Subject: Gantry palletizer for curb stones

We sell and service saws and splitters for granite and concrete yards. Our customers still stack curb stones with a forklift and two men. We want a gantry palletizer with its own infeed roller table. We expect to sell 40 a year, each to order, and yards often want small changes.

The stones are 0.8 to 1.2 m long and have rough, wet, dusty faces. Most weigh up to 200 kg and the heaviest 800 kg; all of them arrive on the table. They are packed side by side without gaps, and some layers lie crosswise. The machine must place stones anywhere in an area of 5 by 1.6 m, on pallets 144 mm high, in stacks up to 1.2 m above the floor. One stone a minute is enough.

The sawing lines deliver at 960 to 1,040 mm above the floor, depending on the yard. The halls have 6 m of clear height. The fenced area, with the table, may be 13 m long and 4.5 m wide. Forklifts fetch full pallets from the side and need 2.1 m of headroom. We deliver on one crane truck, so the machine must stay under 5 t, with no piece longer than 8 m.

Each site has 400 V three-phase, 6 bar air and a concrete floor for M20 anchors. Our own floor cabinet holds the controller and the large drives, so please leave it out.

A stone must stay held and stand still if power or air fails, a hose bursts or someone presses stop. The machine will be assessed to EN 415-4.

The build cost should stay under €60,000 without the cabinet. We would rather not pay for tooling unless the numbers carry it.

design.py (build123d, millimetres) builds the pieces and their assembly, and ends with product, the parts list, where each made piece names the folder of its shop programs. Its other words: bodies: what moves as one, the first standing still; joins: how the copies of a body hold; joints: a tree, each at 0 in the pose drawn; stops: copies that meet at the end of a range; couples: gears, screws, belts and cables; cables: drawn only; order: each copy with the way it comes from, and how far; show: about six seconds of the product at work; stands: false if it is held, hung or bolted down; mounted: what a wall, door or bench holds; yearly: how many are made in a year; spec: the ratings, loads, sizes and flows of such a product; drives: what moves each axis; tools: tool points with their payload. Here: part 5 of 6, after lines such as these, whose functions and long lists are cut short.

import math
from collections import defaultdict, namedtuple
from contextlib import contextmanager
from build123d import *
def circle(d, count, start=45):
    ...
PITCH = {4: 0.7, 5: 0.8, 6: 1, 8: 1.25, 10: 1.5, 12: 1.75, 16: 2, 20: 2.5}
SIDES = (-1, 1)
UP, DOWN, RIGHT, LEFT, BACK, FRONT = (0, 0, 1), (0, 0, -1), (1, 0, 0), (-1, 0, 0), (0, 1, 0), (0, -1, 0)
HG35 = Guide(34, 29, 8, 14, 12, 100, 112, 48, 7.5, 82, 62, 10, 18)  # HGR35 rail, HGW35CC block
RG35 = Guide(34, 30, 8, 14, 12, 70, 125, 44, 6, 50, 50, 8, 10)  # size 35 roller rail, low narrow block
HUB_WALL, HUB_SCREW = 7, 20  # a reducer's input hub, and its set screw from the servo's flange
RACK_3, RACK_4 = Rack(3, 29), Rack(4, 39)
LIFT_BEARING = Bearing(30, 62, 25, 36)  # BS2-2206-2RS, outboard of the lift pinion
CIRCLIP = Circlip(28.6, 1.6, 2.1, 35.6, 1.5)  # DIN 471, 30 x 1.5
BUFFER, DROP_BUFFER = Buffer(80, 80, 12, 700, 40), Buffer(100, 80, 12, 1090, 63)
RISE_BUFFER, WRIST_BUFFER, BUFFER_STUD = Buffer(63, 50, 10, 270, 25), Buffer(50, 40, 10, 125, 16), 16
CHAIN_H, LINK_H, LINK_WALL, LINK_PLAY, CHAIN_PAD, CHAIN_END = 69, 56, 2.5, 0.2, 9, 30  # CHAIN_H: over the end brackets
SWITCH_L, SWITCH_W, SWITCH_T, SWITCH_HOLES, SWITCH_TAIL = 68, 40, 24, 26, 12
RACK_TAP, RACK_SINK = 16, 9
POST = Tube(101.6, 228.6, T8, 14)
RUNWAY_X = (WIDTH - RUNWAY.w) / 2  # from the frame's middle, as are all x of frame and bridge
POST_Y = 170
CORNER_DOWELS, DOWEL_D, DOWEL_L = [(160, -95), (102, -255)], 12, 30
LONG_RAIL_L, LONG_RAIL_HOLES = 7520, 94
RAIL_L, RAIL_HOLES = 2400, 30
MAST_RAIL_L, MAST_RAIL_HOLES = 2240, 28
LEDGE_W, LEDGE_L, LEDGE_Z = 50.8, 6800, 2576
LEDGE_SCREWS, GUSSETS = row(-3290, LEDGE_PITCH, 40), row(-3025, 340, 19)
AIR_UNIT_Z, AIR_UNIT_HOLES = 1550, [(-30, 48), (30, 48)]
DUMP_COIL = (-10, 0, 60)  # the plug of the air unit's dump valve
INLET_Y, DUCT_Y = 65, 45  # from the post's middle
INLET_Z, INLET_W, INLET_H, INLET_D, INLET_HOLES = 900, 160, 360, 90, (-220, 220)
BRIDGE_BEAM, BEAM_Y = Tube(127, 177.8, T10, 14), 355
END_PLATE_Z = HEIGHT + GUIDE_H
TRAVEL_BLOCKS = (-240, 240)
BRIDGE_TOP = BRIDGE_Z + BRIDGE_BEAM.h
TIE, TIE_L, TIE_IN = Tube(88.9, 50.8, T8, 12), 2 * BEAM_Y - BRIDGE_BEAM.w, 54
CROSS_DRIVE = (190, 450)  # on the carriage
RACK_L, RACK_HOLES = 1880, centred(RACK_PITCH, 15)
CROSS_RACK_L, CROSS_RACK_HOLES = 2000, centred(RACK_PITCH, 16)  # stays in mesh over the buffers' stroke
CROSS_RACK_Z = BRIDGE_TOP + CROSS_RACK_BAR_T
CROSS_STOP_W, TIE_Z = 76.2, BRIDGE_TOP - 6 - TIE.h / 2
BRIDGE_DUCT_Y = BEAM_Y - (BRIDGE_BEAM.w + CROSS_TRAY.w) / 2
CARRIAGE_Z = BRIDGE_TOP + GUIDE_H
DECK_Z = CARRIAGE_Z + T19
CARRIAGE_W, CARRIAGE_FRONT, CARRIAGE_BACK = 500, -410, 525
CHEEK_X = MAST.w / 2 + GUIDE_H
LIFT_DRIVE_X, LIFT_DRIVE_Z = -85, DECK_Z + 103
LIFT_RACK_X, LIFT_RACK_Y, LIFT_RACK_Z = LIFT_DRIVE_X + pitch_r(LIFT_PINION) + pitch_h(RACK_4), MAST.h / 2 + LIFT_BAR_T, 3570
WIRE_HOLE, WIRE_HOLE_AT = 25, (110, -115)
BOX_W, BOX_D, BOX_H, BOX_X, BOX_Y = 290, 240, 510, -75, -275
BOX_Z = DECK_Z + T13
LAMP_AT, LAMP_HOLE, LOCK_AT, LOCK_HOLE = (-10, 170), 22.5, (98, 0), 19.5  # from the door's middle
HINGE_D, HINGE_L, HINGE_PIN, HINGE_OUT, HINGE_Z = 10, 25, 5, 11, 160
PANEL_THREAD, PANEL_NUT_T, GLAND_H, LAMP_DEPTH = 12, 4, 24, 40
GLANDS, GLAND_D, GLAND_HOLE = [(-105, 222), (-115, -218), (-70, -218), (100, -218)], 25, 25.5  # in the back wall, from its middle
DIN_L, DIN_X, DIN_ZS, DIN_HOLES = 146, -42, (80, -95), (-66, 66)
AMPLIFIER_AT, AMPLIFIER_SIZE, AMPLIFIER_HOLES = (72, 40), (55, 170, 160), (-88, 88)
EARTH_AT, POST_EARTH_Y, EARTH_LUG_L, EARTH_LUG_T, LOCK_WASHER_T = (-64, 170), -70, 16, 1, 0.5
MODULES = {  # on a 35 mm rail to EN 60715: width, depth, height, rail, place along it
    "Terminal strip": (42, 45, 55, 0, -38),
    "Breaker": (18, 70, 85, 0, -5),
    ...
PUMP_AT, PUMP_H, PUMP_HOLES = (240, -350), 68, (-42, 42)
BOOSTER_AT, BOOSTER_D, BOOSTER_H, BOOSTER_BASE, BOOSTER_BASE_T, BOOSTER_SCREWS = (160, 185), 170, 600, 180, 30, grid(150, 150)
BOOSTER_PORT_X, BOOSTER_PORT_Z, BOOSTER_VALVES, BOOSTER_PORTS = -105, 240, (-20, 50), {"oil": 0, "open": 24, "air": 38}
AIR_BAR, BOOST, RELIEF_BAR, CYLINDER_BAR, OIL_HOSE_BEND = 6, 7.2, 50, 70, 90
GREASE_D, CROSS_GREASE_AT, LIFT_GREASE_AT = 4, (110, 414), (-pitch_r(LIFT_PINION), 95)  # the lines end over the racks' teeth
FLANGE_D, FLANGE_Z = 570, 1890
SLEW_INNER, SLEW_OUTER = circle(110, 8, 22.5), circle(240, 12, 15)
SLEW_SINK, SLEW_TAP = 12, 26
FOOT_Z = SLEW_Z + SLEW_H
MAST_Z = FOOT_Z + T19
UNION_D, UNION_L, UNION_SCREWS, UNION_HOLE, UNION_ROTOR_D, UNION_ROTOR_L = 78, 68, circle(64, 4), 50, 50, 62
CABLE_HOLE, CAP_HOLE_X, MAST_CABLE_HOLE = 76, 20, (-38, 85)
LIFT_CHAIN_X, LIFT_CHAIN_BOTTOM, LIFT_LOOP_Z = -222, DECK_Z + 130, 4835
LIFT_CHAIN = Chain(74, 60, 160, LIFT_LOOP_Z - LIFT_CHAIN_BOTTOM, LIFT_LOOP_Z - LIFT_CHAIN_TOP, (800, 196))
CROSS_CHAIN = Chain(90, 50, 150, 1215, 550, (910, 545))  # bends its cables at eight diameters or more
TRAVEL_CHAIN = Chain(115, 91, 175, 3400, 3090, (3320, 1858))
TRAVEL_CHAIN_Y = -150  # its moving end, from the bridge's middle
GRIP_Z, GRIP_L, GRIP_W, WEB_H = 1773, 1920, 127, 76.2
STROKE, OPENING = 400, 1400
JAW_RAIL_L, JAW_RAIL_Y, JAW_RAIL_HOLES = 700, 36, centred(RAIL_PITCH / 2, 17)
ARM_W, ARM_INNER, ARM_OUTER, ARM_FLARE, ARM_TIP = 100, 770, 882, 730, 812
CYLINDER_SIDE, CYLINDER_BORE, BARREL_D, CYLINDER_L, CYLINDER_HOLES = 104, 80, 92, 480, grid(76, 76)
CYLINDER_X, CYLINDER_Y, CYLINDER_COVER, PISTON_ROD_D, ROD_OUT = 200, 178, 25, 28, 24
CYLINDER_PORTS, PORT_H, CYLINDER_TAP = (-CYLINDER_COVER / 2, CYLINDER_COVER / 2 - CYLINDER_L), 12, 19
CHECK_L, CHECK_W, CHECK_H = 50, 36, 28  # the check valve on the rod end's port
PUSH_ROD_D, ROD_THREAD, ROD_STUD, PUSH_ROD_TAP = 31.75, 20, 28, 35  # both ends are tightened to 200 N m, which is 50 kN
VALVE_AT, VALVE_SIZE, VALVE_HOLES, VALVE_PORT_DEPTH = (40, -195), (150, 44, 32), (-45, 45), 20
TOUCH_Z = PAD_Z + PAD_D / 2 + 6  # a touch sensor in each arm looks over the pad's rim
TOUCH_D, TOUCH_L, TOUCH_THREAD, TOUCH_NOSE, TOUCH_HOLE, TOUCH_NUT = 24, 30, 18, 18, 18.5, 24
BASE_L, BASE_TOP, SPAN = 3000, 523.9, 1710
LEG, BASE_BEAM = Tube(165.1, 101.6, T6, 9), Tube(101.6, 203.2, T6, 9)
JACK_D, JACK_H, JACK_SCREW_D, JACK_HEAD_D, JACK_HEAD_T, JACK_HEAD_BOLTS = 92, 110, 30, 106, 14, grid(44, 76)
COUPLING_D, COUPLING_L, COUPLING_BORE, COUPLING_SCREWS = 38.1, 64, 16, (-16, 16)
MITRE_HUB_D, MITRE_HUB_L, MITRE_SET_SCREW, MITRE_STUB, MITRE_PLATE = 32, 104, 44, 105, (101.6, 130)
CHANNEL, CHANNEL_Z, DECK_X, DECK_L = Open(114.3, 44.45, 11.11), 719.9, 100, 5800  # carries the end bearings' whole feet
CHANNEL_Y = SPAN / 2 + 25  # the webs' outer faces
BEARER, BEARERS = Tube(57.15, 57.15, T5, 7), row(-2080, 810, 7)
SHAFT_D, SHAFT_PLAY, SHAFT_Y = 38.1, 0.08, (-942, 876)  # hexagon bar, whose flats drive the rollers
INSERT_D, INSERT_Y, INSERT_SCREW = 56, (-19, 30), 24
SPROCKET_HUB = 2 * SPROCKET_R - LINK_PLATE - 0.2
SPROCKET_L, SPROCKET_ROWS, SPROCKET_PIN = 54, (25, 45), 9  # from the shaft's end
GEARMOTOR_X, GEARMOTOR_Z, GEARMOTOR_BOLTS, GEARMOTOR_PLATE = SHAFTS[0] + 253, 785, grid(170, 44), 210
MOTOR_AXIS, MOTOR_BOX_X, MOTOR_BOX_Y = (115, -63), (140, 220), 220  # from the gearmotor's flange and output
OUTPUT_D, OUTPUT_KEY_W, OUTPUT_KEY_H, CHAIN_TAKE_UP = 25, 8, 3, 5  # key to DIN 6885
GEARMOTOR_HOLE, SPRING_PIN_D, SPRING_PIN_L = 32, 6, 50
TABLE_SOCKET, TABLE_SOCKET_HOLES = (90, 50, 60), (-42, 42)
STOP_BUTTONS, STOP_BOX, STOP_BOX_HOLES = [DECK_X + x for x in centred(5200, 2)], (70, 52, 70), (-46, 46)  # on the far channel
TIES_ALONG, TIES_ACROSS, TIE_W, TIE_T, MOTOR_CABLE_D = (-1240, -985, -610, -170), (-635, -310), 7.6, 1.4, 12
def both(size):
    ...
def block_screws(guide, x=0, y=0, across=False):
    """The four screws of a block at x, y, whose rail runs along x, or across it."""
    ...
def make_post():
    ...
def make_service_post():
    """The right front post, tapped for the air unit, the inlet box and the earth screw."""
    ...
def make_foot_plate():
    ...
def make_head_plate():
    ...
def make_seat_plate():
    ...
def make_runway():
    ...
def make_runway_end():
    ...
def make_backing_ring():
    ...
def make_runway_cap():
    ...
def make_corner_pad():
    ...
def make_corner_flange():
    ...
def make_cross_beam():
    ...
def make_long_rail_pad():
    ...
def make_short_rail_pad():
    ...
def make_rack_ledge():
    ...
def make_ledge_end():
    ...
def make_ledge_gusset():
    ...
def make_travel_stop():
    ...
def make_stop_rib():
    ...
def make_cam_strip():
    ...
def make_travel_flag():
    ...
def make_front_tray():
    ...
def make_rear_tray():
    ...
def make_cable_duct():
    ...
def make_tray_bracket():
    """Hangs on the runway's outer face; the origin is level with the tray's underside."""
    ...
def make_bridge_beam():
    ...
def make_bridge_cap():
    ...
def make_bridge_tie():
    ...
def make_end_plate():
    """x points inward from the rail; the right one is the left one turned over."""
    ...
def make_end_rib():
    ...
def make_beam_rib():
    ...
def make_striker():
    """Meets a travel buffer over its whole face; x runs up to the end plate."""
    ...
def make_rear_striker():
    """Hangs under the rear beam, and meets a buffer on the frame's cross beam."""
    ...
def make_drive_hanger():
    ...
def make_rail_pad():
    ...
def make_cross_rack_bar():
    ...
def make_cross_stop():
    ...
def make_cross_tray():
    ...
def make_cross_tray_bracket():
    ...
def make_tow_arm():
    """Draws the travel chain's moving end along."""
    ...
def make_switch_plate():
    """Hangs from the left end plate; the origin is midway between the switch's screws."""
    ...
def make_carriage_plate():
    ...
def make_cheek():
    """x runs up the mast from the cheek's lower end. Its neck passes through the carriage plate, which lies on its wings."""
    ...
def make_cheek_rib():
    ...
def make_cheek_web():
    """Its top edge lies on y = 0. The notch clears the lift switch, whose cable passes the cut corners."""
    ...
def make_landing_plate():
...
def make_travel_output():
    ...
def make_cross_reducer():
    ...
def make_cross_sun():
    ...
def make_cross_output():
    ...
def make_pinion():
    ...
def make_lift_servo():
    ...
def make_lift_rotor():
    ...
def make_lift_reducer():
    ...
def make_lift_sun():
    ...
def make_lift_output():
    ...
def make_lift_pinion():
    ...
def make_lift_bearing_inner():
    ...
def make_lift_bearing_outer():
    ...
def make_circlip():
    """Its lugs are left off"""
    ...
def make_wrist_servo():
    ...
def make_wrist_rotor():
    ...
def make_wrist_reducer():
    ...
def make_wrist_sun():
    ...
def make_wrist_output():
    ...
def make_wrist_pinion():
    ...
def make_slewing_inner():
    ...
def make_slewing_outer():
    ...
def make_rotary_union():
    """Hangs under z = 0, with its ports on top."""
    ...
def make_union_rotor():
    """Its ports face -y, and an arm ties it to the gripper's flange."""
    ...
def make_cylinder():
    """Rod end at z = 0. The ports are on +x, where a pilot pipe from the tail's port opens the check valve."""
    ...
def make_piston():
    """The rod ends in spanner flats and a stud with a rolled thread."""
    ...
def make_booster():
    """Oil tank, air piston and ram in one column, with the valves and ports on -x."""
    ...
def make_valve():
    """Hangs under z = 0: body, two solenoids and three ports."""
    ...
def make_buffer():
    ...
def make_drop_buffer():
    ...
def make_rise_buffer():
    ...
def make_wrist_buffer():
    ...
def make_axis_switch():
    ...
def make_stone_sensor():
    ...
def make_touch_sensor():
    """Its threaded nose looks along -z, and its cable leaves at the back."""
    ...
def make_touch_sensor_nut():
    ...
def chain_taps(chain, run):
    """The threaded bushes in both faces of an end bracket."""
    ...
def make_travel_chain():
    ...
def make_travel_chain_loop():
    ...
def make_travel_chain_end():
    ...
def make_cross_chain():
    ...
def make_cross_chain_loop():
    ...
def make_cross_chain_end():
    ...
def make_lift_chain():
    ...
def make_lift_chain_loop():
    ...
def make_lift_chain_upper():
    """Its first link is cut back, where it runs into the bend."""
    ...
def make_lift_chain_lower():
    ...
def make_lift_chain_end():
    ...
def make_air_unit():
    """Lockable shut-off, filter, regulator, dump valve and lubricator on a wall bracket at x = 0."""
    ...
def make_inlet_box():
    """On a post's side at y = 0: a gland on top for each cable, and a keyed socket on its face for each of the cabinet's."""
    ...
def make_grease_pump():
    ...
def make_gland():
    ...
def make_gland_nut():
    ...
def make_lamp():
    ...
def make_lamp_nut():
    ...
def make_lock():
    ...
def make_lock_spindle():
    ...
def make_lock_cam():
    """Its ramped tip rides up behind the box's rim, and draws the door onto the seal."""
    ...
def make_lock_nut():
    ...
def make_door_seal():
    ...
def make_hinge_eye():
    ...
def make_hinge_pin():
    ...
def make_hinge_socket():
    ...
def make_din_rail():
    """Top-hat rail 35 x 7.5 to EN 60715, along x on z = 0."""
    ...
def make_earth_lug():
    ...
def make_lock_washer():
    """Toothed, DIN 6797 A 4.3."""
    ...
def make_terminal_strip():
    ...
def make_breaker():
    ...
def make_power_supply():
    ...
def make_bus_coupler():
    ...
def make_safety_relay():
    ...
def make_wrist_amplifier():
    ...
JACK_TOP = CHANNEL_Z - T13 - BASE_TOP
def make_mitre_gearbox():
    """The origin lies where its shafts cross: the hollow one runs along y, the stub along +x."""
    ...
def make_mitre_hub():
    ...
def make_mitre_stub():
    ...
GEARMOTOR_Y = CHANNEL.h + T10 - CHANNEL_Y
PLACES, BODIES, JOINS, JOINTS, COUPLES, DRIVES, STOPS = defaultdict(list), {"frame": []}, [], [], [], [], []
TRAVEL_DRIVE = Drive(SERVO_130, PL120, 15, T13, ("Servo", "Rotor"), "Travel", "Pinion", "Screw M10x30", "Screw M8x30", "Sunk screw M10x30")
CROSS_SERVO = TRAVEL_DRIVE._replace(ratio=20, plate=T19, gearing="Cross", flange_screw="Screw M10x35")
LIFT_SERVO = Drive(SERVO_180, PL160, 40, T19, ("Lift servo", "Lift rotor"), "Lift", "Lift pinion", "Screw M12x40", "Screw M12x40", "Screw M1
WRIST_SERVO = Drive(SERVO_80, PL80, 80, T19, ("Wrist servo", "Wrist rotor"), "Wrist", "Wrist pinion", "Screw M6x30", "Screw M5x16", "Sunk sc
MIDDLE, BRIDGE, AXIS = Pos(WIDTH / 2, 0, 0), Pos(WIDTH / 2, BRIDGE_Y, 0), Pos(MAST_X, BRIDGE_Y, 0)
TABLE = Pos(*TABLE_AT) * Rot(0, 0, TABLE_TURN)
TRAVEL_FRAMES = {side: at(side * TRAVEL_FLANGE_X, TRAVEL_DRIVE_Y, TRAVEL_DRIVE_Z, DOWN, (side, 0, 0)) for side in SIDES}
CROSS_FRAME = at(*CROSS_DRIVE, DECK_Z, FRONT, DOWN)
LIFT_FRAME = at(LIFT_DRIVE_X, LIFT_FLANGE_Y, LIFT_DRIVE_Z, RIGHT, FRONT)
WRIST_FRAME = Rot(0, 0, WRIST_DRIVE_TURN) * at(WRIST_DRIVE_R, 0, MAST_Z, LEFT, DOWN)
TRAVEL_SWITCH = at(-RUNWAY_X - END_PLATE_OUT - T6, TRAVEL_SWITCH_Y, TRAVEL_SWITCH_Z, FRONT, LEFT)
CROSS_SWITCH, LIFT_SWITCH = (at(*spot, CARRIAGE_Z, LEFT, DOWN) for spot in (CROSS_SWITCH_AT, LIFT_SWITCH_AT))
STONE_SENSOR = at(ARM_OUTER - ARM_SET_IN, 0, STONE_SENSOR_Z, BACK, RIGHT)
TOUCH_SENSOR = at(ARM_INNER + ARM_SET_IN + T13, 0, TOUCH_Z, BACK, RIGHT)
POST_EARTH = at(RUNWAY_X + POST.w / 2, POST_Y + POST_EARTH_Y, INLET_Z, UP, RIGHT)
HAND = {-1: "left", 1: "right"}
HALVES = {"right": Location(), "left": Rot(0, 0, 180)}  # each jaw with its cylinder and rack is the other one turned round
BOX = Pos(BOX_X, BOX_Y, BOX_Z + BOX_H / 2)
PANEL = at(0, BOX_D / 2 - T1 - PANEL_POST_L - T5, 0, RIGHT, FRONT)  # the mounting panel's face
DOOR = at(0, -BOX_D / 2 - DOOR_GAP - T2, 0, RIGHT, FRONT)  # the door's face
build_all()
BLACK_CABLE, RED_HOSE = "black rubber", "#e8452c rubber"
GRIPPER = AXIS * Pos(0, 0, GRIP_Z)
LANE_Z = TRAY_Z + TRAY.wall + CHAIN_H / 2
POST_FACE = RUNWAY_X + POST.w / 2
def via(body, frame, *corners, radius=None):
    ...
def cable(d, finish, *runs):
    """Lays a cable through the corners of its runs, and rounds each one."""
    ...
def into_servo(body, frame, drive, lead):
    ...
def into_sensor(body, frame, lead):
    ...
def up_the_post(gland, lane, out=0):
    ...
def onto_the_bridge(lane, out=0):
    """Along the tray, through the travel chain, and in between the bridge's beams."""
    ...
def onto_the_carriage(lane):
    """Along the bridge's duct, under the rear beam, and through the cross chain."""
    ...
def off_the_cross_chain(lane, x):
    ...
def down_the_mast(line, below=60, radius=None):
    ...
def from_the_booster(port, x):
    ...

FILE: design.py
UNION_PORTS = {  # x, y on its top; x and the depth under the flange on its rotor; x on the valve's back
    "oil": (10, 0, 0, 20, 0), "open": (-11, -10, -6, 44, 21), "signal": (-11, 10, 8, 44, 54)}


def into_the_union(line):
    x, y = UNION_PORTS[line][:2]
    return via("mast", AXIS, (x, y, MAST_Z + 200), (x, y, FOOT_Z))


def to_the_valve(line):
    x, depth, port = UNION_PORTS[line][2:]
    back, z = VALVE_AT[1] + VALVE_SIZE[1] / 2, FLANGE_Z - VALVE_PORT_DEPTH
    return via("gripper", AXIS, (x, -math.sqrt(UNION_ROTOR_D ** 2 / 4 - x ** 2), FLANGE_Z - depth), (x, -45, FLANGE_Z - depth),
               (port, -100, FLANGE_Z - depth), (port, back + 20, z), (port, back, z))


def through_gland(k, inside, outside, x=0, z=0):
    """Outward through a gland in the box's back."""
    gx, gz = GLANDS[k]
    return via("carriage", AXIS * BOX, (gx + x, BOX_D / 2 - inside, gz + z), (gx + x, BOX_D / 2 + outside, gz + z))


def terminal(name, end, lead, x=0, z=25):
    """Away from the terminals on a module's top (end = 1) or underside (-1)."""
    if name == "Wrist amplifier":
        (a, b), height = AMPLIFIER_AT, AMPLIFIER_SIZE[2]
    else:
        _, _, height, rail, along = MODULES[name]
        a, b = DIN_X + along, DIN_ZS[rail]
    return via("carriage", AXIS * BOX * PANEL, (a + x, b + end * height / 2, z), (a + x, b + end * (height / 2 + lead), z))

def lay_drive_cables():
    z = LANE_Z + 2 * TRAVEL_CHAIN.radius
    cable(12, BLACK_CABLE, up_the_post("right", -40), onto_the_bridge(-40)[:-2], via("bridge", BRIDGE, (1020, TRAVEL_CHAIN_Y - 40, z)),
          into_servo("bridge", BRIDGE * TRAVEL_FRAMES[1], TRAVEL_DRIVE, 120))
    cable(12, BLACK_CABLE, up_the_post("left", -26), onto_the_bridge(-26), via("bridge", BRIDGE, (-1120, BRIDGE_DUCT_Y + 26, z), (-1120, -150, z)),
          into_servo("bridge", BRIDGE * TRAVEL_FRAMES[-1], TRAVEL_DRIVE, 110))
    cable(5, BLACK_CABLE, up_the_post("switch", -33, 12), onto_the_bridge(-33, 12),
          via("bridge", BRIDGE, (-1140, BRIDGE_DUCT_Y + 33, z + 12), (-1140, -230, z), (-1292, -230, z)), into_sensor("bridge", BRIDGE * TRAVEL_SWITCH, 40))
    cable(12, BLACK_CABLE, up_the_post("cross", -12), onto_the_carriage(-12), off_the_cross_chain(-12, -20),
          via("carriage", AXIS, (-20, 710, 3072), (CROSS_DRIVE[0], 660, 3072)), into_servo("carriage", AXIS * CROSS_FRAME, CROSS_SERVO, 272))
    cable(16, BLACK_CABLE, up_the_post("lift", 4), onto_the_carriage(4), off_the_cross_chain(4, -295),
          via("carriage", AXIS, (-295, 481, 3100)), into_servo("carriage", AXIS * LIFT_FRAME, LIFT_SERVO, 170))
    cable(18, RED_HOSE, up_the_post("box", 23), onto_the_carriage(23), off_the_cross_chain(23, -335),
          via("carriage", AXIS, (-335, 350, 3110)), via("carriage", AXIS, (-330, 180, 3330), radius=400), via("carriage", AXIS, (-305, -72, 3490)),
          through_gland(0, 75, 84)[::-1], via("carriage", AXIS * BOX * PANEL, (GLANDS[0][0] + 10, DIN_ZS[0] + MODULES["Terminal strip"][2] / 2, 24)))
    cable(11, BLACK_CABLE, terminal("Wrist amplifier", -1, 178, z=70), through_gland(2, 91, 54), via("carriage", AXIS, (-240, -70, 3096), (-240, 60, 3096), (-210, 200, 3096)),
          down_the_mast("motor"), via("mast", AXIS, (0, MAST_CABLE_HOLE[0], MAST_Z + MAST_CABLE_HOLE[1]), (-135, MAST_CABLE_HOLE[0], MAST_Z + MAST_CABLE_HOLE[1]),
                                 (-105, -120, MAST_Z + 35), (20, -130, MAST_Z + 15), (60, -235, MAST_Z + 15)),
          into_servo("mast", AXIS * WRIST_FRAME, WRIST_SERVO, 185))
    y, z = (BASE_BEAM.w - SPAN + MOTOR_CABLE_D) / 2 + 0.4, BASE_TOP - BASE_BEAM.h / 2
    x = BASE_BEAM.w - (BASE_L - MOTOR_CABLE_D) / 2 + 0.4
    box = (GEARMOTOR_X + MOTOR_BOX_X[1], GEARMOTOR_Y + MOTOR_BOX_Y - 15, GEARMOTOR_Z + MOTOR_AXIS[1])
    cable(MOTOR_CABLE_D, BLACK_CABLE, via("frame", TABLE, (-TABLE_SOCKET[0] / 2, y, z), (x, y, z), (x, -200, z), (x + 30, -120, 539)),
          via("deck", TABLE, (x, -330, box[2]), (x, *box[1:]), box))


def lay_hoses():
    """Air goes through the air unit to the booster. That sends oil to the cylinders' rod ends to grip, or air to their tails to let go."""
    x = RUNWAY_X - POST.w / 2 - 34
    cable(12, RED_HOSE, via("frame", MIDDLE, (x + 10, POST_Y + 35, 1260), (x, POST_Y + 95, 1400), (x, POST_Y + 140, AIR_UNIT_Z), (x, POST_Y + 85, AIR_UNIT_Z)))
    cable(10, RED_HOSE, via("frame", MIDDLE, (x, POST_Y - 85, AIR_UNIT_Z), (x, POST_Y - 130, AIR_UNIT_Z)), via("frame", MIDDLE, (x + 30, 5, 1770), radius=300),
          via("frame", MIDDLE, (1400, 0, 1950), (1345, 130, 2090), radius=60), onto_the_carriage(39), off_the_cross_chain(39, -360),
          via("carriage", AXIS, (-360, 470, 3150)), from_the_booster("air", -275)[::-1])
    cable(22, RED_HOSE, from_the_booster("oil", -40),
          via("carriage", AXIS, (-255, 135, DECK_Z + BOOSTER_PORT_Z), (-255, 135, LIFT_CHAIN_BOTTOM - 100), radius=OIL_HOSE_BEND),
          down_the_mast("oil", 100, OIL_HOSE_BEND), into_the_union("oil"))
    cable(22, RED_HOSE, to_the_valve("oil"))
    cable(10, RED_HOSE, from_the_booster("open", -235), via("carriage", AXIS, (-230, 215, LIFT_CHAIN_BOTTOM - 45)), down_the_mast("open", 45), into_the_union("open"))
    cable(10, RED_HOSE, to_the_valve("open"))
    front, back = VALVE_AT[1] - VALVE_SIZE[1] / 2 - 12, VALVE_AT[1] + VALVE_SIZE[1] / 2
    z, behind = FLANGE_Z - GRIP_Z - VALVE_SIZE[2] / 2, FLANGE_Z - GRIP_Z - VALVE_PORT_DEPTH
    x, port_z, nipple = CYLINDER_X - CHECK_L, CYLINDER_SIDE / 2 + CHECK_H - 10, VALVE_AT[0] - 25
    cable(12, RED_HOSE, via("gripper", GRIPPER, (nipple, front, z), (nipple, front - 70, z - 15), (nipple - 100, front - 60, z - 20),
                            (nipple - 100, -CYLINDER_Y, port_z), (-x, -CYLINDER_Y, port_z)))
    cable(12, RED_HOSE, via("gripper", GRIPPER, (nipple + 60, back, behind), (nipple + 60, 0, behind), (nipple + 60, CYLINDER_Y, port_z), (x, CYLINDER_Y, port_z)))
    x, port_z, nipple = CYLINDER_X + CYLINDER_PORTS[1], CYLINDER_SIDE / 2 + PORT_H, VALVE_AT[0] + 25
    cable(8, RED_HOSE, via("gripper", GRIPPER, (nipple, front, z), (nipple, front - 70, z - 15), (nipple + 100, front - 50, z - 10),
                           (-x, -CYLINDER_Y, z + 4), (-x, -CYLINDER_Y, port_z)))
    cable(8, RED_HOSE, via("gripper", GRIPPER, (nipple - 30, back, behind), (nipple - 30, CYLINDER_Y, behind), (x, CYLINDER_Y, behind), (x, CYLINDER_Y, port_z)))
    face, top, low = -BEAM_Y - BRIDGE_BEAM.w / 2 - 8, BRIDGE_TOP + 8, END_PLATE_Z - 10
    for x, over, beside, y in zip((1135, 1180), (1215, 1240), (RUNWAY_X, RUNWAY_X + 62), TRAVEL_BLOCKS):  # grease from nipples on the tie to the right blocks
        y -= HG35.block_l / 2
        cable(8, BLACK_CABLE, via("bridge", BRIDGE, (over, -250, TIE_Z + TIE.h / 2), (over, -250, top + 20), (over, -370, top), (x, face, top), (x - 58, face, 2904),
                                  (x - 58, -480, 2800), (beside, -480, low), (beside, y - 100, low), (RUNWAY_X, y - 30, low), (RUNWAY_X, y, low)))
    x, y, z = CARRIAGE_W / 2 + 8, PUMP_AT[1] + 32, DECK_Z + 45
    cable(GREASE_D, BLACK_CABLE, via("carriage", AXIS, (x + 6, y, z), (x + 6, 330, z), (*CROSS_GREASE_AT, z), (*CROSS_GREASE_AT, CROSS_RACK_Z + RACK_3.side + 3)))
    over, high = LIFT_DRIVE_X - LIFT_GREASE_AT[0], LIFT_DRIVE_Z + LIFT_GREASE_AT[1]
    cable(GREASE_D, BLACK_CABLE, via("carriage", AXIS, (x, y, z), (x, 283, z), (60, 283, z), (30, 283, high), (over, 283, high),
                                     (over, LIFT_RACK_Y + RACK_4.side + 3, high)))


def lay_signals():
    cable(9, BLACK_CABLE, terminal("Bus coupler", -1, 73, 8, 35), through_gland(1, 64, 50), via("carriage", AXIS, (-254, -55, 3096), (-254, 60, 3096), (-224, 200, 3096)),
          down_the_mast("signal"), into_the_union("signal"))
    cable(9, BLACK_CABLE, to_the_valve("signal"))
    cable(5, BLACK_CABLE, via("gripper", GRIPPER, (VALVE_AT[0] - VALVE_SIZE[0] / 2, VALVE_AT[1], 95), (-70, VALVE_AT[1], 95), (-130, -110, 85), (-200, -110, 68)),
          via("jaw left", GRIPPER, (-915, -110, 68), (-915, -110, -110)), into_sensor("jaw left", GRIPPER * HALVES["left"] * STONE_SENSOR, 60))
    for side, hand in HAND.items():
        x, half = VALVE_AT[0] + side * VALVE_SIZE[0] / 2, GRIPPER * HALVES[hand]
        cable(5, BLACK_CABLE, via("gripper", GRIPPER, (x, VALVE_AT[1], 104), (side * 150, VALVE_AT[1], 104)), via("gripper", half, (150, 118, 80), (200, 118, 76)),
              via("jaw " + hand, half, (925, 118, 76), (925, 118, -110), (ARM_OUTER, 30, -170), (ARM_OUTER, 30, TOUCH_Z)),
              via("jaw " + hand, half * TOUCH_SENSOR, (0, 0, TOUCH_L + 20), (0, 0, TOUCH_L)))
    x, y = WIRE_HOLE_AT
    z, under = BOX_Z + BOX_H / 2 + GLANDS[3][1], CARRIAGE_Z - SWITCH_T / 2

    def outlet(k):
        return terminal("Bus coupler", -1, 73 - 6 * k, 27 + 8 * k, 35) + through_gland(3, 56, 48, z=6 * k)

    cable(5, BLACK_CABLE, outlet(-1), via("carriage", AXIS, (x - 4, y, z - 6), (x - 4, y, under - 10)), into_sensor("carriage", AXIS * CROSS_SWITCH, 50))
    cable(5, BLACK_CABLE, outlet(0), via("carriage", AXIS, (x + 4, y, z), (x + 4, y, under - 8), (x - 18, y - 55, under - 8),
                                          (CHEEK_X - 6, y - 55, under + 5), (CHEEK_X - 6, 229, under + 5)),
          into_sensor("carriage", AXIS * LIFT_SWITCH, 48))
    cable(5, BLACK_CABLE, outlet(1), via("carriage", AXIS, (PUMP_AT[0] + 40, y, z + 6), (PUMP_AT[0] + 40, PUMP_AT[1] + 32, z + 6)))
    plug, beside = (BOOSTER_AT[0] + BOOSTER_PORT_X + 9, BOOSTER_AT[1] + BOOSTER_VALVES[0], DECK_Z + BOOSTER_PORT_Z + 90), CARRIAGE_W / 2 - 12
    cable(5, BLACK_CABLE, terminal("Bus coupler", -1, 73, 35, 45), through_gland(3, 66, 42, x=6),
          via("carriage", AXIS, (beside, y - 6, z), (beside, 60, z), (beside, 60, plug[2]), (120, 70, plug[2]), (plug[0], 125, plug[2]), plug))
    for d, start, end in ((4, ("Terminal strip", 1, 50, 5), ("Breaker", 1, 35, 2, 35)),
                          (4, ("Breaker", -1, 40, 0, 20), ("Power supply", -1, 20, 0, 20)),
                          (4, ("Breaker", -1, 55, 0, 42), ("Wrist amplifier", -1, 30, -15, 140)),
                          (3, ("Power supply", -1, 30, -10, 55), ("Bus coupler", 1, 20, 25, 30)),
                          (5, ("Terminal strip", -1, 30, -8), ("Bus coupler", 1, 30, -28)),
                          (3, ("Terminal strip", -1, 70, 8, 12), ("Safety relay", 1, 22, -4, 12)),
                          (3, ("Power supply", -1, 20, 10, 65), ("Safety relay", 1, 20, 4, 65)),
                          (3, ("Safety relay", 1, 15, -4, 45), ("Bus coupler", 1, 15, 35, 45)),
                          (3, ("Power supply", 1, 25, 0, 60), ("Wrist amplifier", 1, 47, -15, 60)),
                          (5, ("Bus coupler", -1, 40, -25, 14), ("Wrist amplifier", -1, 145, 8, 14)),
                          (3, ("Safety relay", -1, 20), ("Wrist amplifier", -1, 125, -15))):
        middle = via("carriage", AXIS * BOX * PANEL, (20, -20, 140), (20, -70, 140)) if end[-1] == 140 else []
        cable(d, "grey rubber", terminal(*start), middle, terminal(*end)[::-1])
    for dx, colour in ((-3, "blue rubber"), (3, "brown rubber")):
        x, y = LAMP_AT[0] + dx, LAMP_AT[1] - dx
        cable(2, colour, terminal("Bus coupler", 1, 20, dx - 32, 42), via("carriage", AXIS * BOX * PANEL, (dx - 110, -25, 170)),
              via("door", AXIS * BOX * DOOR, (dx - 100, 120 - dx, -25), (x, y, -LAMP_DEPTH - 25), (x, y, -LAMP_DEPTH)))
    x, y = EARTH_AT
    cable(3, "green rubber", terminal("Terminal strip", 1, 22, 16, 12), via("carriage", AXIS * BOX * PANEL, (x, y - EARTH_LUG_L - 8, 2.5), (x, y - EARTH_LUG_L, 2.5)))
    cable(4, "green rubber", via("frame", MIDDLE * POST_EARTH, (0, POST_EARTH_Y - INLET_Y + INLET_W / 2, 2.5), (0, -EARTH_LUG_L, 2.5)))


def lay_stop_circuit():
    x, y, z = RUNWAY_X - POST.w / 2 + DUMP_COIL[0], POST_Y + POST.h / 2 + 8, AIR_UNIT_Z + DUMP_COIL[2]
    cable(5, BLACK_CABLE, via("frame", MIDDLE, (x, POST_Y, z), (x, POST_Y, z + 25), (x, y, z + 25), (RUNWAY_X, y, z + 25), (RUNWAY_X, y, INLET_Z), (POST_FACE, y, INLET_Z)))
    (left, right), y, z = STOP_BUTTONS, CHANNEL_Y + 5, CHANNEL_Z + CHANNEL.w / 2
    left, right = left + STOP_BOX[0] / 2, right - STOP_BOX[0] / 2
    cable(7, BLACK_CABLE, via("deck", TABLE, (left, y, z + 24), (right, y, z + 24)))
    socket, top = (BASE_BEAM.w - SPAN + TABLE_SOCKET[1]) / 2, BASE_TOP + (TABLE_SOCKET[2] - BASE_BEAM.h) / 2
    cable(7, BLACK_CABLE, via("deck", TABLE, (right, y, z - 24), (BEARERS[3], y, z - 24), (BEARERS[3], y, CHANNEL_Z - 20), (BEARERS[3], socket + 40, CHANNEL_Z)),
          via("frame", TABLE, (250, socket + 20, top + 70), (30, socket, top + 70), (30, socket, top)))


lay_drive_cables()
lay_hoses()
lay_signals()
lay_stop_circuit()


# ================================================================ Parts list
GREY, YELLOW, LIGHT, WHITE = "#8b90a0 paint", "#f9a602 paint", "#d3d8d3 paint", "#e9e7e4 paint"
STEEL, STRONG_STEEL, BRIGHT, BLACK = "mild steel S235", "structural steel S355", "steel", "black paint"
RED_BUFFER = "#d8401e plastic"


def made(names, finish, material=STEEL, **more):
    return {name: {"folder": name.lower().replace(" ", "_"), "material": material, "finish": finish, **more} for name in names.split(", ")}


def bought(what, finish, grams, material="steel", **more):
    return {"bought": what, "finish": finish, "grams": grams, "material": material, **more}


def threads(d, points, along, depth, male=False, pitch=None):
    return [{"male": male, "d": d, "pitch": pitch or PITCH[d], "from": list(p), "to": list(Vector(p) + Vector(along) * depth)} for p in points]


def servo_unit(names, what, grams):
    return {names[0]: bought(what, BLACK, 0.75 * grams), names[1]: bought(what, BRIGHT, 0.25 * grams)}


def reducer_unit(drive, what, case, sun, output):
    r, s = drive.reducer, drive.servo
    taps = (threads(r.screw, [(x, y, 0) for x, y in circle(r.circle, 4)], DOWN, 2 * r.screw)
            + threads(s.screw, [(x, y, -r.length) for x, y in circle(s.circle, 4)], UP, 2.5 * s.screw))
    hub = threads(6, [(0, s.shaft_d / 2, HUB_SCREW - r.length)], BACK, HUB_WALL)
    what = f"planetary reducer {what}, {r.torque} N m, {drive.ratio}:1, sealed, with keyed hub"
    return {drive.gearing + " reducer": bought(what, "aluminium", case, threads=taps),
            drive.gearing + " sun": bought(what, BRIGHT, sun, threads=hub),
            drive.gearing + " output": bought(what, BRIGHT, output, threads=threads(r.end_screw, [(0, 0, r.shaft_l)], DOWN, 2.5 * r.end_screw))}


def block_threads(guide):
    return threads(guide.tap, [(x, y, guide.height) for x, y in block_screws(guide)], DOWN, guide.tap_depth)


def buffer_unit(size, finish, grams, plates="on a steel plate"):
    what = f"polyurethane buffer {size.d} x {size.length}, {size.joules} J, {size.kilonewtons} kN, {plates} with stud M{size.thread}"
    return bought(what, finish, grams, threads=threads(size.thread, [(0, 0, 0)], DOWN, BUFFER_STUD, True))


def chain_unit(name, chain, *grams):
    what = f"energy chain {LINK_H} x {chain.w}, R{chain.radius}, with end brackets and strain relief"
    taps = [[t for mouth, along in chain_taps(chain, run) for t in threads(6, [mouth], along, CHAIN_PAD)] for run in SIDES]
    parts = zip(("", " end", " loop", " upper", " lower"), grams, [*taps, [], [], []])
    return {name + part: bought(what, "black plastic", g, "PA6", threads=t) for part, g, t in parts}


def panel_fitting(name, what, finish, grams, d, depth, pitch):
    return {name: bought(what, finish, grams, threads=threads(d, [(0, 0, 0)], DOWN, depth, True, pitch)),
            name + " nut": bought(f"lock nut M{d:g}x{pitch}", "nickel", 8, "brass", threads=threads(d, [(0, 0, 0)], UP, PANEL_NUT_T, pitch=pitch))}


SLEWING_RING = "slewing ring, four-point ball bearing, sealed, outer gear module 3 x 100"
ROLLER_BEARING = "spherical roller bearing BS2-2206-2RS, 30 x 62 x 25, sealed, greased for life, rated 64 kN, static 60 kN"
CYLINDER = f"tie-rod hydraulic cylinder, bore {CYLINDER_BORE}, stroke {STROKE}, {CYLINDER_BAR} bar, with bleed screw and air-piloted check valve on its rod end"
UNION = f"rotary union, two passages, {CYLINDER_BAR} bar, with slip ring 24 V, eight ways"
MITRE = "mitre gearbox 1:1, 25 N m, sealed, with hollow shaft 16"
JACK = "worm screw jack 25 kN, gearbox 24:1, self-locking lead screw Tr30x6, with bellows"
PILLOW = "pillow block ball bearing UCP209, hexagon bore 38.1"
GEARMOTOR = "worm gear motor size 63, 400 V 0.55 kW, 50:1, 28 rpm, flanged"
LOCK = "quarter-turn cabinet lock with detent"
# Socket screws are class 12.9 and bolts 8.8; all but the earth screws go in with removable thread locker.
STANDARDS = {"Screw": "ISO4762", "Bolt": "ISO4017", "Sunk screw": "ISO10642", "Button screw": "ISO7380", "Set screw": "ISO4026"}

PIECES = {
    **made("Foot plate, Post, Service post, Head plate, Runway, Runway end, Backing ring, Runway cap, Seat plate, Corner pad, Corner flange, "
           "Cross beam, Long rail pad, Short rail pad, Rack ledge, Ledge end, Ledge gusset, Travel stop, Stop rib, Cam strip, Travel flag, Tray bracket, "
           "Front tray, Rear tray, Bridge beam, Beam rib, End plate, End rib, Bridge tie, Bridge cap, Drive hanger, Striker, Cross rack bar, "
           "Rear striker, Cross stop, Cross tray bracket, Cross tray, Cable duct, Tow arm, Switch plate, Rail pad, Cross flag", GREY),
    **made("Carriage plate, Cheek, Cheek rib, Cheek web, Landing plate, Buffer seat, Lift drive foot, Lift drive plate, Lift drive rib, Box bar, "
           "Lift pedestal, Pedestal tie, Chain stand, Chain post, Chain tab, Mast, Mast foot, Mast cap, Mast stop, Mast flag, Lift rack bar, "
           "Chain lug, Wrist stop, Wrist lug, Mast pad, Drop plate, Gripper flange, Riser, Rack shim", YELLOW),
    **made("Chain arm, Chain arm side, Beam bottom, Beam web, Beam top, Idler boss, Cylinder bracket, Sleeve bottom, Sleeve side, Sleeve rack side, "
           "Sleeve top, Push lug, Lug rib, Arm side, Arm face, Arm back", YELLOW, STRONG_STEEL),
    **made("Pad holder, Push rod", YELLOW, "steel C45"),
    **made("Pinion cap, Lift pinion cap, Wrist pinion cap, Rod bush, Coupling", "blackened steel", "steel C45"),
    **made("Idler", "blackened steel", "case-hardening steel 16MnCr5"),
    **made("Idler axle", "blackened steel", "alloy steel 42CrMo4"),  # bar bought hardened and tempered
    **made("Idler bush, Rack guide", "bronze", "phosphor bronze"),
    **made("Pad", "#b9770e rubber", "rubber NR"),
    **made("Box shell, Box floor, Box roof, Box front, Box door", WHITE, "steel DC01"),
    **made("Panel post", WHITE),
    **made("Mounting panel", "zinc steel"),
    **made("Table leg, Leg sole, Leg cap, Base side, Base end, Bearer, Jack pad, Gearmotor plate, Cover bracket, Chain guard, Drive guard, "
           "Hood post, Mitre plate, Guide leg, Guide arm, Guide foot, Guide post", LIGHT),
    **made("Near channel, Far channel, Middle rail", LIGHT, STRONG_STEEL),
    **made("Hood, Hood floor", LIGHT, "steel DC01"),
    **made("Chain cover, Jack shaft, Line shaft", "stainless steel", "stainless steel 304"),
    **made("Guide bar", "aluminium", "aluminium 6063-T6"),
    **made("Roller shaft", "stainless steel", "stainless steel 420"),  # bar bought hardened and tempered
    **made("Roller", "#fb9a4b plastic", "TPU"),
    "Long rail": bought(f"linear guide rail HGR35 x {LONG_RAIL_L}, butt jointed", BRIGHT, 6.3 * LONG_RAIL_L),
    "Rail": bought(f"linear guide rail HGR35 x {RAIL_L}", BRIGHT, 6.3 * RAIL_L),
    "Mast rail": bought(f"linear guide rail HGR35 x {MAST_RAIL_L}", BRIGHT, 6.3 * MAST_RAIL_L),
    "Jaw rail": bought(f"linear roller guide rail size 35 x {JAW_RAIL_L}", BRIGHT, 6.1 * JAW_RAIL_L),
    "Guide block": bought("linear guide ball block HGW35CC, double wipers", "#c8281e plastic", 1560,  # steel with red ends
                          threads=block_threads(HG35)),
    "Jaw block": bought("linear guide roller block SRN35R, static rating 119 kN, double wipers", BRIGHT, 1150, threads=block_threads(RG35)),
    **{name: bought(f"steel-filled epoxy resin, cast in place as a {name.lower()}", "dark grey plastic", grams, "epoxy resin")
       for name, grams in (("Long rail bed", 2620), ("Rail bed", 840), ("Mast rail bed", 780), ("Jaw rail bed", 240), ("Block bed", 27), ("Jaw block bed", 29))},
    "Long rack": bought(f"rack module 3, 29 x 29 x {LEDGE_L}, hardened, butt jointed, tapped to order", BRIGHT, 5.8 * LEDGE_L,
                        threads=threads(8, [(x, 0, 0) for x in LEDGE_SCREWS], UP, RACK_TAP)),
    "Cross rack": bought(f"rack module 3, 29 x 29 x {CROSS_RACK_L}, hardened", BRIGHT, 5.8 * CROSS_RACK_L),
    "Lift rack": bought(f"rack module 4, 39 x 39 x {RACK_L}, hardened", BRIGHT, 10.5 * RACK_L),
    "Jaw rack": bought("rack module 3, 29 x 29, hardened", "blackened steel", 5000),
    "Pinion": bought("spur pinion module 3, 24 teeth, hardened, keyed bore 25", "blackened steel", 1000),
    "Lift pinion": bought("spur pinion module 4, 20 teeth, hardened, keyed bore 40, with recess 50 H6 ground true to the bore to order",
                          "blackened steel", 1650),
    "Lift bearing inner": bought(ROLLER_BEARING, BRIGHT, 210),
    "Lift bearing outer": bought(ROLLER_BEARING, BRIGHT, 130),
    "Circlip": bought(f"circlip DIN 471 {LIFT_BEARING.bore}x{CIRCLIP.t}", "blackened steel", 3.3, "spring steel", flexible=True),
    "Wrist pinion": bought("spur pinion module 3, 20 teeth, hardened, keyed bore 20", "blackened steel", 560),
    **servo_unit(TRAVEL_DRIVE.motor, "AC servo motor 400 V 1.5 kW, 4.8 N m, 3000 rpm, 24 V brake, absolute encoder, IP65", 8500),
    **servo_unit(LIFT_SERVO.motor, "AC servo motor 400 V 5.5 kW, 17.5 N m, 3000 rpm, 24 V brake 35 N m, absolute encoder, IP65", 27000),
    **servo_unit(WRIST_SERVO.motor, "AC servo motor 230 V 0.75 kW, 2.4 N m, 3000 rpm, 24 V brake, absolute encoder, IP65", 3400),
    **reducer_unit(TRAVEL_DRIVE, "PL120 on tapered roller bearings for 6 kN", 5400, 400, 2300),
    **reducer_unit(CROSS_SERVO, "PL120 on tapered roller bearings for 6 kN", 5400, 400, 2300),
    **reducer_unit(LIFT_SERVO, "PL160 on tapered roller bearings for 15 kN", 14000, 800, 7200),
    **reducer_unit(WRIST_SERVO, "PL80 on tapered roller bearings for 5 kN", 2200, 260, 640),
    "Slewing inner": bought(SLEWING_RING, BRIGHT, 6400),
    "Slewing outer": bought(SLEWING_RING, BRIGHT, 15300, threads=threads(12, [(x, y, 0) for x, y in SLEW_OUTER], UP, SLEW_TAP)),
    "Cylinder": bought(CYLINDER, "aluminium", 5200, "aluminium",
                       threads=threads(10, [(x, y, 0) for x, y in CYLINDER_HOLES], DOWN, CYLINDER_TAP)
                       + threads(10, [(x, y, -CYLINDER_L) for x, y in CYLINDER_HOLES], UP, CYLINDER_TAP)),
    "Piston": bought(CYLINDER, "chrome", 3000, threads=threads(ROD_THREAD, [(0, 0, ROD_OUT + STROKE)], UP, ROD_STUD, True)),
    "Spherical washer": bought("spherical washer with conical seat DIN 6319 C and D, bore 31", "blackened steel", 240),
    "Rotary union": bought(UNION, "aluminium", 900, "aluminium"),
    "Union rotor": bought(UNION, BRIGHT, 1200),
    "Valve": bought("manifold with solenoid lock valves 24 V 8 W, shut without current, and pressure switch", "black plastic", 600, "aluminium"),
    "Booster": bought(f"air-oil booster {BOOST}:1 with 4.5 l prefill tank, relief valve {RELIEF_BAR} bar and spring-return solenoid valves 24 V 3 W",
                      "aluminium", 24000, "aluminium"),
    "Air unit": bought("air filter, regulator and lubricator G1/2, with gauge, lockable shut-off and dump valve 24 V 3 W", "white plastic", 1800, "aluminium"),
    "Buffer": buffer_unit(BUFFER, "black plastic", 600),  # meets 480 J on the travel, 290 J on the cross axis
    "Drop buffer": buffer_unit(DROP_BUFFER, RED_BUFFER, 1400, "between two steel plates"),  # meets 850 J: the loaded mast's speed and fall, and the rotor
    "Rise buffer": buffer_unit(RISE_BUFFER, "black plastic", 300),
    "Wrist buffer": buffer_unit(WRIST_BUFFER, RED_BUFFER, 170),
    **{name: bought(f"laminated peel shim for the {name[:-5].lower()}", BRIGHT, grams)
       for name, grams in (("Long rack shim", 2290), ("Cylinder shim", 123))},
    "Large grommet": bought(f"push-in grommet {CABLE_HOLE}", "black rubber", 20, "rubber EPDM"),
    "Small grommet": bought(f"push-in grommet {WIRE_HOLE}", "black rubber", 5.5, "rubber EPDM"),
    "Axis switch": bought("inductive proximity sensor 24 V, flush, range 8, with turnable head", "#b01c1c plastic", 130, "PBT"),
    "Stone sensor": bought("laser distance sensor 24 V", "black plastic", 130, "ABS"),
    **panel_fitting("Touch sensor", "laser proximity sensor 24 V, background suppression, range 150, nose M18x1, IP67", "black plastic", 40,
                    TOUCH_THREAD, TOUCH_NOSE, 1),
    **chain_unit("Travel chain", TRAVEL_CHAIN, 2520, 1090, 3700),
    **chain_unit("Cross chain", CROSS_CHAIN, 560, 420, 1150),
    **chain_unit("Lift chain", LIFT_CHAIN, 800, 180, 700, 100, 100),
    "Table socket": bought("keyed socket 400 V 16 A, four poles and four for the stop channels, IP65", "grey plastic", 250, "PA6"),
    "Stop button": bought("emergency stop button in a box IP65, two break contacts 24 V", "#c8281e plastic", 250, "PC"),
    "Inlet box": bought("power inlet box IP65 with keyed sockets 400 V 35 A, cable glands and emergency stop button", "grey paint", 4200, "aluminium"),
    "Grease pump": bought("grease pump 24 V 12 W", "black plastic", 900, "PA6"),
    **panel_fitting("Gland", "cable gland M25", "black plastic", 25, GLAND_D, PANEL_THREAD, 1.5),
    **panel_fitting("Lamp", "pilot lamp 22, LED 24 V 0.5 W", "#5a1414 plastic", 30, LAMP_HOLE - 0.5, LAMP_DEPTH, 1),
    **panel_fitting("Lock", LOCK, "chrome", 60, LOCK_HOLE - 0.5, PANEL_THREAD, 1),
    "Lock spindle": bought(LOCK, "chrome", 20, threads=threads(4, [(0, 0, -PANEL_THREAD - 3)], UP, 10)),
    "Lock cam": bought("cranked tongue for a quarter-turn lock", "zinc steel", 30),
    "Hinge eye": bought("weld-on hinge 10 x 50, frame half", WHITE, 20, STEEL),
    "Hinge pin": {"bought": f"ISO2338 {HINGE_PIN}x{2 * HINGE_L}"},
    "Hinge socket": bought("weld-on hinge 10 x 50, door half", WHITE, 20, STEEL),
    "Door seal": bought("self-adhesive EPDM foam strip 7 x 4", "black rubber", 6, "foam"),
    "Din rail": bought("top-hat rail 35 x 7.5", "zinc steel", 50),
    "Terminal strip": bought("terminal blocks 4 mm2, 8 ways with earth, clip-on", "grey plastic", 90, "PA6"),
    "Earth lug": bought("ring terminal M4 for the earth wire", "tin", 2, "copper"),
    "Lock washer": bought("toothed lock washer DIN 6797 A 4.3", "zinc steel", 0.11, "spring steel"),
    "Breaker": bought("circuit breaker 230 V 10 A, clip-on", "white plastic", 120, "PA6"),
    "Power supply": bought("power supply 230 V to 24 V 5 A, clip-on", "grey plastic", 600, "PC"),
    "Bus coupler": bought("field bus coupler 24 V with 8 inputs, and 8 outputs on a feed of their own, clip-on", "light grey plastic", 300, "PC"),
    "Safety relay": bought("safety relay 24 V, two channels, clip-on", "yellow plastic", 200, "PA6"),
    "Wrist amplifier": bought("servo drive 230 V 0.75 kW, 5 A, 15 A peak, with field bus, brake output and safe torque off", "black plastic", 1300, "aluminium"),
    "Jack": bought(JACK, "#14249c paint", 5200, "cast iron"),

    "Jack screw": bought(JACK, "blackened steel", 2400, threads=threads(8, [(x, y, JACK_TOP) for x, y in JACK_HEAD_BOLTS], DOWN, JACK_HEAD_T)),
    "Jack worm": bought(JACK, "brass", 400),
    "Mitre gearbox": bought(MITRE, "#14249c paint", 600, "aluminium"),
    "Mitre hub": bought(MITRE, BRIGHT, 560, threads=threads(8, [(COUPLING_BORE / 2, 0, z) for z in both(2 * MITRE_SET_SCREW)], RIGHT, (MITRE_HUB_D - COUPLING_BORE) / 2)),
    "Mitre stub": bought(MITRE, BRIGHT, 250),
    "Pillow block": bought(PILLOW, BLACK, 1700, "cast iron"),
    "Bearing insert": bought(PILLOW, BRIGHT, 450, threads=threads(6, [(INSERT_D / 2, 0, INSERT_SCREW)], LEFT, (INSERT_D - SHAFT_D) / 2)),
    "Sprocket": bought("double sprocket 08B, 17 teeth, hardened, hexagon bore 38.1", "blackened steel", 610),
    "Drive sprocket": bought("double sprocket 08B, 17 teeth, hardened, keyed bore 25", "blackened steel", 920,
                             threads=threads(8, [(-OUTPUT_D / 2, 0, SPROCKET_PIN)], LEFT, (SPROCKET_HUB - OUTPUT_D) / 2)),
    "Roller chain": bought("roller chain 08B-1, 80 links", "blackened steel", 700),
    "Drive chain": bought("roller chain 08B-1, 60 links", "blackened steel", 530),
    "Gearmotor": bought(GEARMOTOR, "#14249c paint", 13500, "aluminium"),
    "Gearmotor shaft": bought(GEARMOTOR, BRIGHT, 2000),
    "Cable tie": bought("cable tie 7.6 x 700", "black plastic", 8, "PA6", flexible=True),
    "Leg tie": bought("cable tie 7.6 x 550", "grey plastic", 6, "PA6", flexible=True),
    "Spring pin": bought(f"spring pin ISO 8752 {SPRING_PIN_D}x{SPRING_PIN_L}", "blackened steel", 7, "spring steel"),
    "Small washer": {"bought": "ISO7089 M8"},
    "Large washer": {"bought": "ISO7089 M12"},
    "Rod washer": {"bought": f"ISO7089 M{ROD_THREAD}"},
    "Dowel": {"bought": f"ISO2338 {DOWEL_D}x{DOWEL_L}"},
    **{name: {"bought": f"{STANDARDS[kind]} {size}"} for name in PLACES for kind, _, size in [name.rpartition(" ")] if kind in STANDARDS},
}


def copies(name, piece):
    return [spot * piece for spot in PLACES[name]]


if __name__ == "__main__":
    assembly = Compound(children=[
        *copies("Foot plate", make_foot_plate()),  # Foot plate
        *copies("Post", make_post()),  # Post
        *copies("Head plate", make_head_plate()),  # Head plate
        *copies("Runway", make_runway()),  # Runway
        *copies("Backing ring", make_backing_ring()),  # Backing ring
        *copies("Runway end", make_runway_end()),  # Runway end
        *copies("Runway cap", make_runway_cap()),  # Runway cap
        *copies("Seat plate", make_seat_plate()),  # Seat plate
        *copies("Corner pad", make_corner_pad()),  # Corner pad
        *copies("Long rail pad", make_long_rail_pad()),  # Long rail pad
        *copies("Short rail pad", make_short_rail_pad()),  # Short rail pad
        *copies("Rack ledge", make_rack_ledge()),  # Rack ledge
        *copies("Ledge end", make_ledge_end()),  # Ledge end
        *copies("Ledge gusset", make_ledge_gusset()),  # Ledge gusset
        *copies("Travel stop", make_travel_stop()),  # Travel stop
        *copies("Stop rib", make_stop_rib()),  # Stop rib
        *copies("Cam strip", make_cam_strip()),  # Cam strip
        *copies("Travel flag", make_travel_flag()),  # Travel flag
        *copies("Service post", make_service_post()),  # Service post
        *copies("Cable duct", make_cable_duct()),  # Cable duct
        *copies("Tray bracket", make_tray_bracket()),  # Tray bracket
        *copies("Front tray", make_front_tray()),  # Front tray
        *copies("Rear tray", make_rear_tray()),  # Rear tray
        *copies("Cross beam", make_cross_beam()),  # Cross beam
        *copies("Corner flange", make_corner_flange()),  # Corner flange
        *copies("Dowel", make_dowel()),  # Dowel
        *copies("Air unit", make_air_unit()),  # Air unit
        *copies("Inlet box", make_inlet_box()),  # Inlet box
        *copies("Earth lug", make_earth_lug()),  # Earth lug
        *copies("Lock washer", make_lock_washer()),  # Lock washer
        *copies("Long rail bed", make_long_rail_bed()),  # Long rail bed
        *copies("Long rail", make_long_rail()),  # Long rail
        *copies("Guide block", make_guide_block()),  # Guide block
        *copies("Long rack shim", make_long_rack_shim()),  # Long rack shim
        *copies("Long rack", make_long_rack()),  # Long rack
        *copies("Buffer", make_buffer()),  # Buffer
        *copies("Bridge beam", make_bridge_beam()),  # Bridge beam
        *copies("End plate", make_end_plate()),  # End plate
        *copies("End rib", make_end_rib()),  # End rib
        *copies("Bridge tie", make_bridge_tie()),  # Bridge tie
        *copies("Cross stop", make_cross_stop()),  # Cross stop
        *copies("Bridge cap", make_bridge_cap()),  # Bridge cap
        *copies("Drive hanger", make_drive_hanger()),  # Drive hanger
        *copies("Striker", make_striker()),  # Striker
        *copies("Rear striker", make_rear_striker()),  # Rear striker
        *copies("Beam rib", make_beam_rib()),  # Beam rib
        *copies("Rail pad", make_rail_pad()),  # Rail pad
        *copies("Cross rack bar", make_cross_rack_bar()),  # Cross rack bar
        *copies("Cross flag", make_cross_flag()),  # Cross flag
        *copies("Cross tray bracket", make_cross_tray_bracket()),  # Cross tray bracket
        *copies("Cross tray", make_cross_tray()),  # Cross tray
        *copies("Tow arm", make_tow_arm()),  # Tow arm
        *copies("Switch plate", make_switch_plate()),  # Switch plate
        *copies("Travel reducer", make_travel_reducer()),  # Travel reducer
        *copies("Travel sun", make_travel_sun()),  # Travel sun
        *copies("Travel output", make_travel_output()),  # Travel output
        *copies("Pinion", make_pinion()),  # Pinion
        *copies("Pinion cap", make_pinion_cap()),  # Pinion cap
        *copies("Block bed", make_block_bed()),  # Block bed
        *copies("Servo", make_servo()),  # Servo
        *copies("Rotor", make_rotor()),  # Rotor
        *copies("Axis switch", make_axis_switch()),  # Axis switch
        *copies("Rail bed", make_rail_bed()),  # Rail bed
        *copies("Rail", make_rail()),  # Rail
        *copies("Cross rack", make_cross_rack()),  # Cross rack
        *copies("Travel chain", make_travel_chain()),  # Travel chain
        *copies("Travel chain loop", make_travel_chain_loop()),  # Travel chain loop
        *copies("Travel chain end", make_travel_chain_end()),  # Travel chain end
        *copies("Carriage plate", make_carriage_plate()),  # Carriage plate
        *copies("Cheek", make_cheek()),  # Cheek
        *copies("Cheek rib", make_cheek_rib()),  # Cheek rib
        *copies("Cheek web", make_cheek_web()),  # Cheek web
        *copies("Landing plate", make_landing_plate()),  # Landing plate
        *copies("Drop plate", make_drop_plate()),  # Drop plate
        *copies("Buffer seat", make_buffer_seat()),  # Buffer seat
        *copies("Box bar", make_box_bar()),  # Box bar
        *copies("Chain stand", make_chain_stand()),  # Chain stand
        *copies("Chain post", make_chain_post()),  # Chain post
        *copies("Chain tab", make_chain_tab()),  # Chain tab
        *copies("Small grommet", make_small_grommet()),  # Small grommet
        *copies("Cross reducer", make_cross_reducer()),  # Cross reducer
        *copies("Cross sun", make_cross_sun()),  # Cross sun
        *copies("Cross output", make_cross_output()),  # Cross output
        *copies("Mast", make_mast()),  # Mast
        *copies("Mast foot", make_mast_foot()),  # Mast foot
        *copies("Mast cap", make_mast_cap()),  # Mast cap
        *copies("Mast stop", make_mast_stop()),  # Mast stop
        *copies("Wrist stop", make_wrist_stop()),  # Wrist stop
        *copies("Wrist buffer", make_wrist_buffer()),  # Wrist buffer
        *copies("Mast pad", make_mast_pad()),  # Mast pad
        *copies("Mast rail bed", make_mast_rail_bed()),  # Mast rail bed
        *copies("Mast rail", make_mast_rail()),  # Mast rail
        *copies("Lift rack bar", make_lift_rack_bar()),  # Lift rack bar
        *copies("Mast flag", make_mast_flag()),  # Mast flag
        *copies("Lift rack", make_lift_rack()),  # Lift rack
        *copies("Rise buffer", make_rise_buffer()),  # Rise buffer
        *copies("Cross chain", make_cross_chain()),  # Cross chain
        *copies("Cross chain loop", make_cross_chain_loop()),  # Cross chain loop
        *copies("Cross chain end", make_cross_chain_end()),  # Cross chain end
        *copies("Lift drive foot", make_lift_drive_foot()),  # Lift drive foot
        *copies("Lift drive plate", make_lift_drive_plate()),  # Lift drive plate
        *copies("Lift drive rib", make_lift_drive_rib()),  # Lift drive rib
        *copies("Pedestal tie", make_pedestal_tie()),  # Pedestal tie
        *copies("Lift pedestal", make_lift_pedestal()),  # Lift pedestal
        *copies("Lift reducer", make_lift_reducer()),  # Lift reducer
        *copies("Lift sun", make_lift_sun()),  # Lift sun
        *copies("Lift output", make_lift_output()),  # Lift output
        *copies("Lift pinion", make_lift_pinion()),  # Lift pinion
        *copies("Lift pinion cap", make_lift_pinion_cap()),  # Lift pinion cap
        *copies("Lift bearing inner", make_lift_bearing_inner()),  # Lift bearing inner
        *copies("Lift bearing outer", make_lift_bearing_outer()),  # Lift bearing outer
        *copies("Circlip", make_circlip()),  # Circlip
        *copies("Large washer", make_large_washer()),  # Large washer
        *copies("Lift servo", make_lift_servo()),  # Lift servo
        *copies("Lift rotor", make_lift_rotor()),  # Lift rotor
        *copies("Booster", make_booster()),  # Booster
        *copies("Grease pump", make_grease_pump()),  # Grease pump
        *copies("Chain arm", make_chain_arm()),  # Chain arm
        *copies("Chain arm side", make_chain_arm_side()),  # Chain arm side
        *copies("Chain lug", make_chain_lug()),  # Chain lug
        *copies("Drop buffer", make_drop_buffer()),  # Drop buffer
        *copies("Large grommet", make_large_grommet()),  # Large grommet
        *copies("Slewing inner", make_slewing_inner()),  # Slewing inner
        *copies("Wrist reducer", make_wrist_reducer()),  # Wrist reducer
        *copies("Wrist sun", make_wrist_sun()),  # Wrist sun
        *copies("Wrist output", make_wrist_output()),  # Wrist output
        *copies("Wrist pinion", make_wrist_pinion()),  # Wrist pinion
        *copies("Wrist pinion cap", make_wrist_pinion_cap()),  # Wrist pinion cap
        *copies("Wrist servo", make_wrist_servo()),  # Wrist servo
        *copies("Wrist rotor", make_wrist_rotor()),  # Wrist rotor
        *copies("Slewing outer", make_slewing_outer()),  # Slewing outer
        *copies("Gripper flange", make_gripper_flange()),  # Gripper flange
        *copies("Wrist lug", make_wrist_lug()),  # Wrist lug
        *copies("Rotary union", make_rotary_union()),  # Rotary union
        *copies("Union rotor", make_union_rotor()),  # Union rotor
        *copies("Valve", make_valve()),  # Valve
        *copies("Beam bottom", make_beam_bottom()),  # Beam bottom
        *copies("Beam web", make_beam_web()),  # Beam web
        *copies("Beam top", make_beam_top()),  # Beam top
        *copies("Riser", make_riser()),  # Riser
        *copies("Cylinder bracket", make_cylinder_bracket()),  # Cylinder bracket
        *copies("Idler", make_idler()),  # Idler
        *copies("Idler bush", make_idler_bush()),  # Idler bush
        *copies("Idler axle", make_idler_axle()),  # Idler axle
        *copies("Idler boss", make_idler_boss()),  # Idler boss
        *copies("Jaw rail bed", make_jaw_rail_bed()),  # Jaw rail bed
        *copies("Jaw rail", make_jaw_rail()),  # Jaw rail
        *copies("Jaw block", make_jaw_block()),  # Jaw block
        *copies("Sleeve bottom", make_sleeve_bottom()),  # Sleeve bottom
        *copies("Sleeve side", make_sleeve_side()),  # Sleeve side
        *copies("Sleeve rack side", make_sleeve_rack_side()),  # Sleeve rack side
        *copies("Sleeve top", make_sleeve_top()),  # Sleeve top
        *copies("Push lug", make_push_lug()),  # Push lug
        *copies("Lug rib", make_lug_rib()),  # Lug rib
        *copies("Arm side", make_arm_side()),  # Arm side
        *copies("Arm face", make_arm_face()),  # Arm face
        *copies("Arm back", make_arm_back()),  # Arm back
        *copies("Pad holder", make_pad_holder()),  # Pad holder
        *copies("Pad", make_pad()),  # Pad
        *copies("Jaw block bed", make_jaw_block_bed()),  # Jaw block bed
        *copies("Small washer", make_small_washer()),  # Small washer
        *copies("Stone sensor", make_stone_sensor()),  # Stone sensor
        *copies("Touch sensor", make_touch_sensor()),  # Touch sensor
        *copies("Touch sensor nut", make_touch_sensor_nut()),  # Touch sensor nut
        *copies("Rack shim", make_rack_shim()),  # Rack shim
        *copies("Jaw rack", make_jaw_rack()),  # Jaw rack
        *copies("Rack guide", make_rack_guide()),  # Rack guide
        *copies("Cylinder", make_cylinder()),  # Cylinder
        *copies("Piston", make_piston()),  # Piston
        *copies("Push rod", make_push_rod()),  # Push rod
        *copies("Cylinder shim", make_cylinder_shim()),  # Cylinder shim
        *copies("Rod washer", make_rod_washer()),  # Rod washer
        *copies("Spherical washer", make_spherical_washer()),  # Spherical washer
        *copies("Rod bush", make_rod_bush()),  # Rod bush
        *copies("Lift chain", make_lift_chain()),  # Lift chain
        *copies("Lift chain loop", make_lift_chain_loop()),  # Lift chain loop
        *copies("Lift chain upper", make_lift_chain_upper()),  # Lift chain upper
        *copies("Lift chain lower", make_lift_chain_lower()),  # Lift chain lower
        *copies("Lift chain end", make_lift_chain_end()),  # Lift chain end
        *copies("Box shell", make_box_shell()),  # Box shell
        *copies("Panel post", make_panel_post()),  # Panel post
        *copies("Box floor", make_box_floor()),  # Box floor
        *copies("Box roof", make_box_roof()),  # Box roof
        *copies("Box front", make_box_front()),  # Box front
        *copies("Hinge eye", make_hinge_eye()),  # Hinge eye
        *copies("Hinge pin", make_hinge_pin()),  # Hinge pin
        *copies("Gland", make_gland()),  # Gland
        *copies("Gland nut", make_gland_nut()),  # Gland nut
        *copies("Mounting panel", make_mounting_panel()),  # Mounting panel
        *copies("Din rail", make_din_rail()),  # Din rail
        *copies("Wrist amplifier", make_wrist_amplifier()),  # Wrist amplifier
        *copies("Terminal strip", make_terminal_strip()),  # Terminal strip
        *copies("Breaker", make_breaker()),  # Breaker
        *copies("Power supply", make_power_supply()),  # Power supply
        *copies("Bus coupler", make_bus_coupler()),  # Bus coupler
        *copies("Safety relay", make_safety_relay()),  # Safety relay
        *copies("Box door", make_box_door()),  # Box door
        *copies("Hinge socket", make_hinge_socket()),  # Hinge socket
        *copies("Door seal", make_door_seal()),  # Door seal
        *copies("Lamp", make_lamp()),  # Lamp
        *copies("Lamp nut", make_lamp_nut()),  # Lamp nut
        *copies("Lock", make_lock()),  # Lock
        *copies("Lock spindle", make_lock_spindle()),  # Lock spindle
        *copies("Lock nut", make_lock_nut()),  # Lock nut
        *copies("Lock cam", make_lock_cam()),  # Lock cam
        *copies("Base end", make_base_end()),  # Base end
        *copies("Table leg", make_table_leg()),  # Table leg
        *copies("Leg sole", make_leg_sole()),  # Leg sole
        *copies("Leg cap", make_leg_cap()),  # Leg cap
        *copies("Mitre plate", make_mitre_plate()),  # Mitre plate
        *copies("Base side", make_base_side()),  # Base side
        *copies("Jack shaft", make_jack_shaft()),  # Jack shaft
        *copies("Mitre gearbox", make_mitre_gearbox()),  # Mitre gearbox
        *copies("Mitre hub", make_mitre_hub()),  # Mitre hub
        *copies("Mitre stub", make_mitre_stub()),  # Mitre stub
        *copies("Line shaft", make_line_shaft()),  # Line shaft
        *copies("Coupling", make_coupling()),  # Coupling
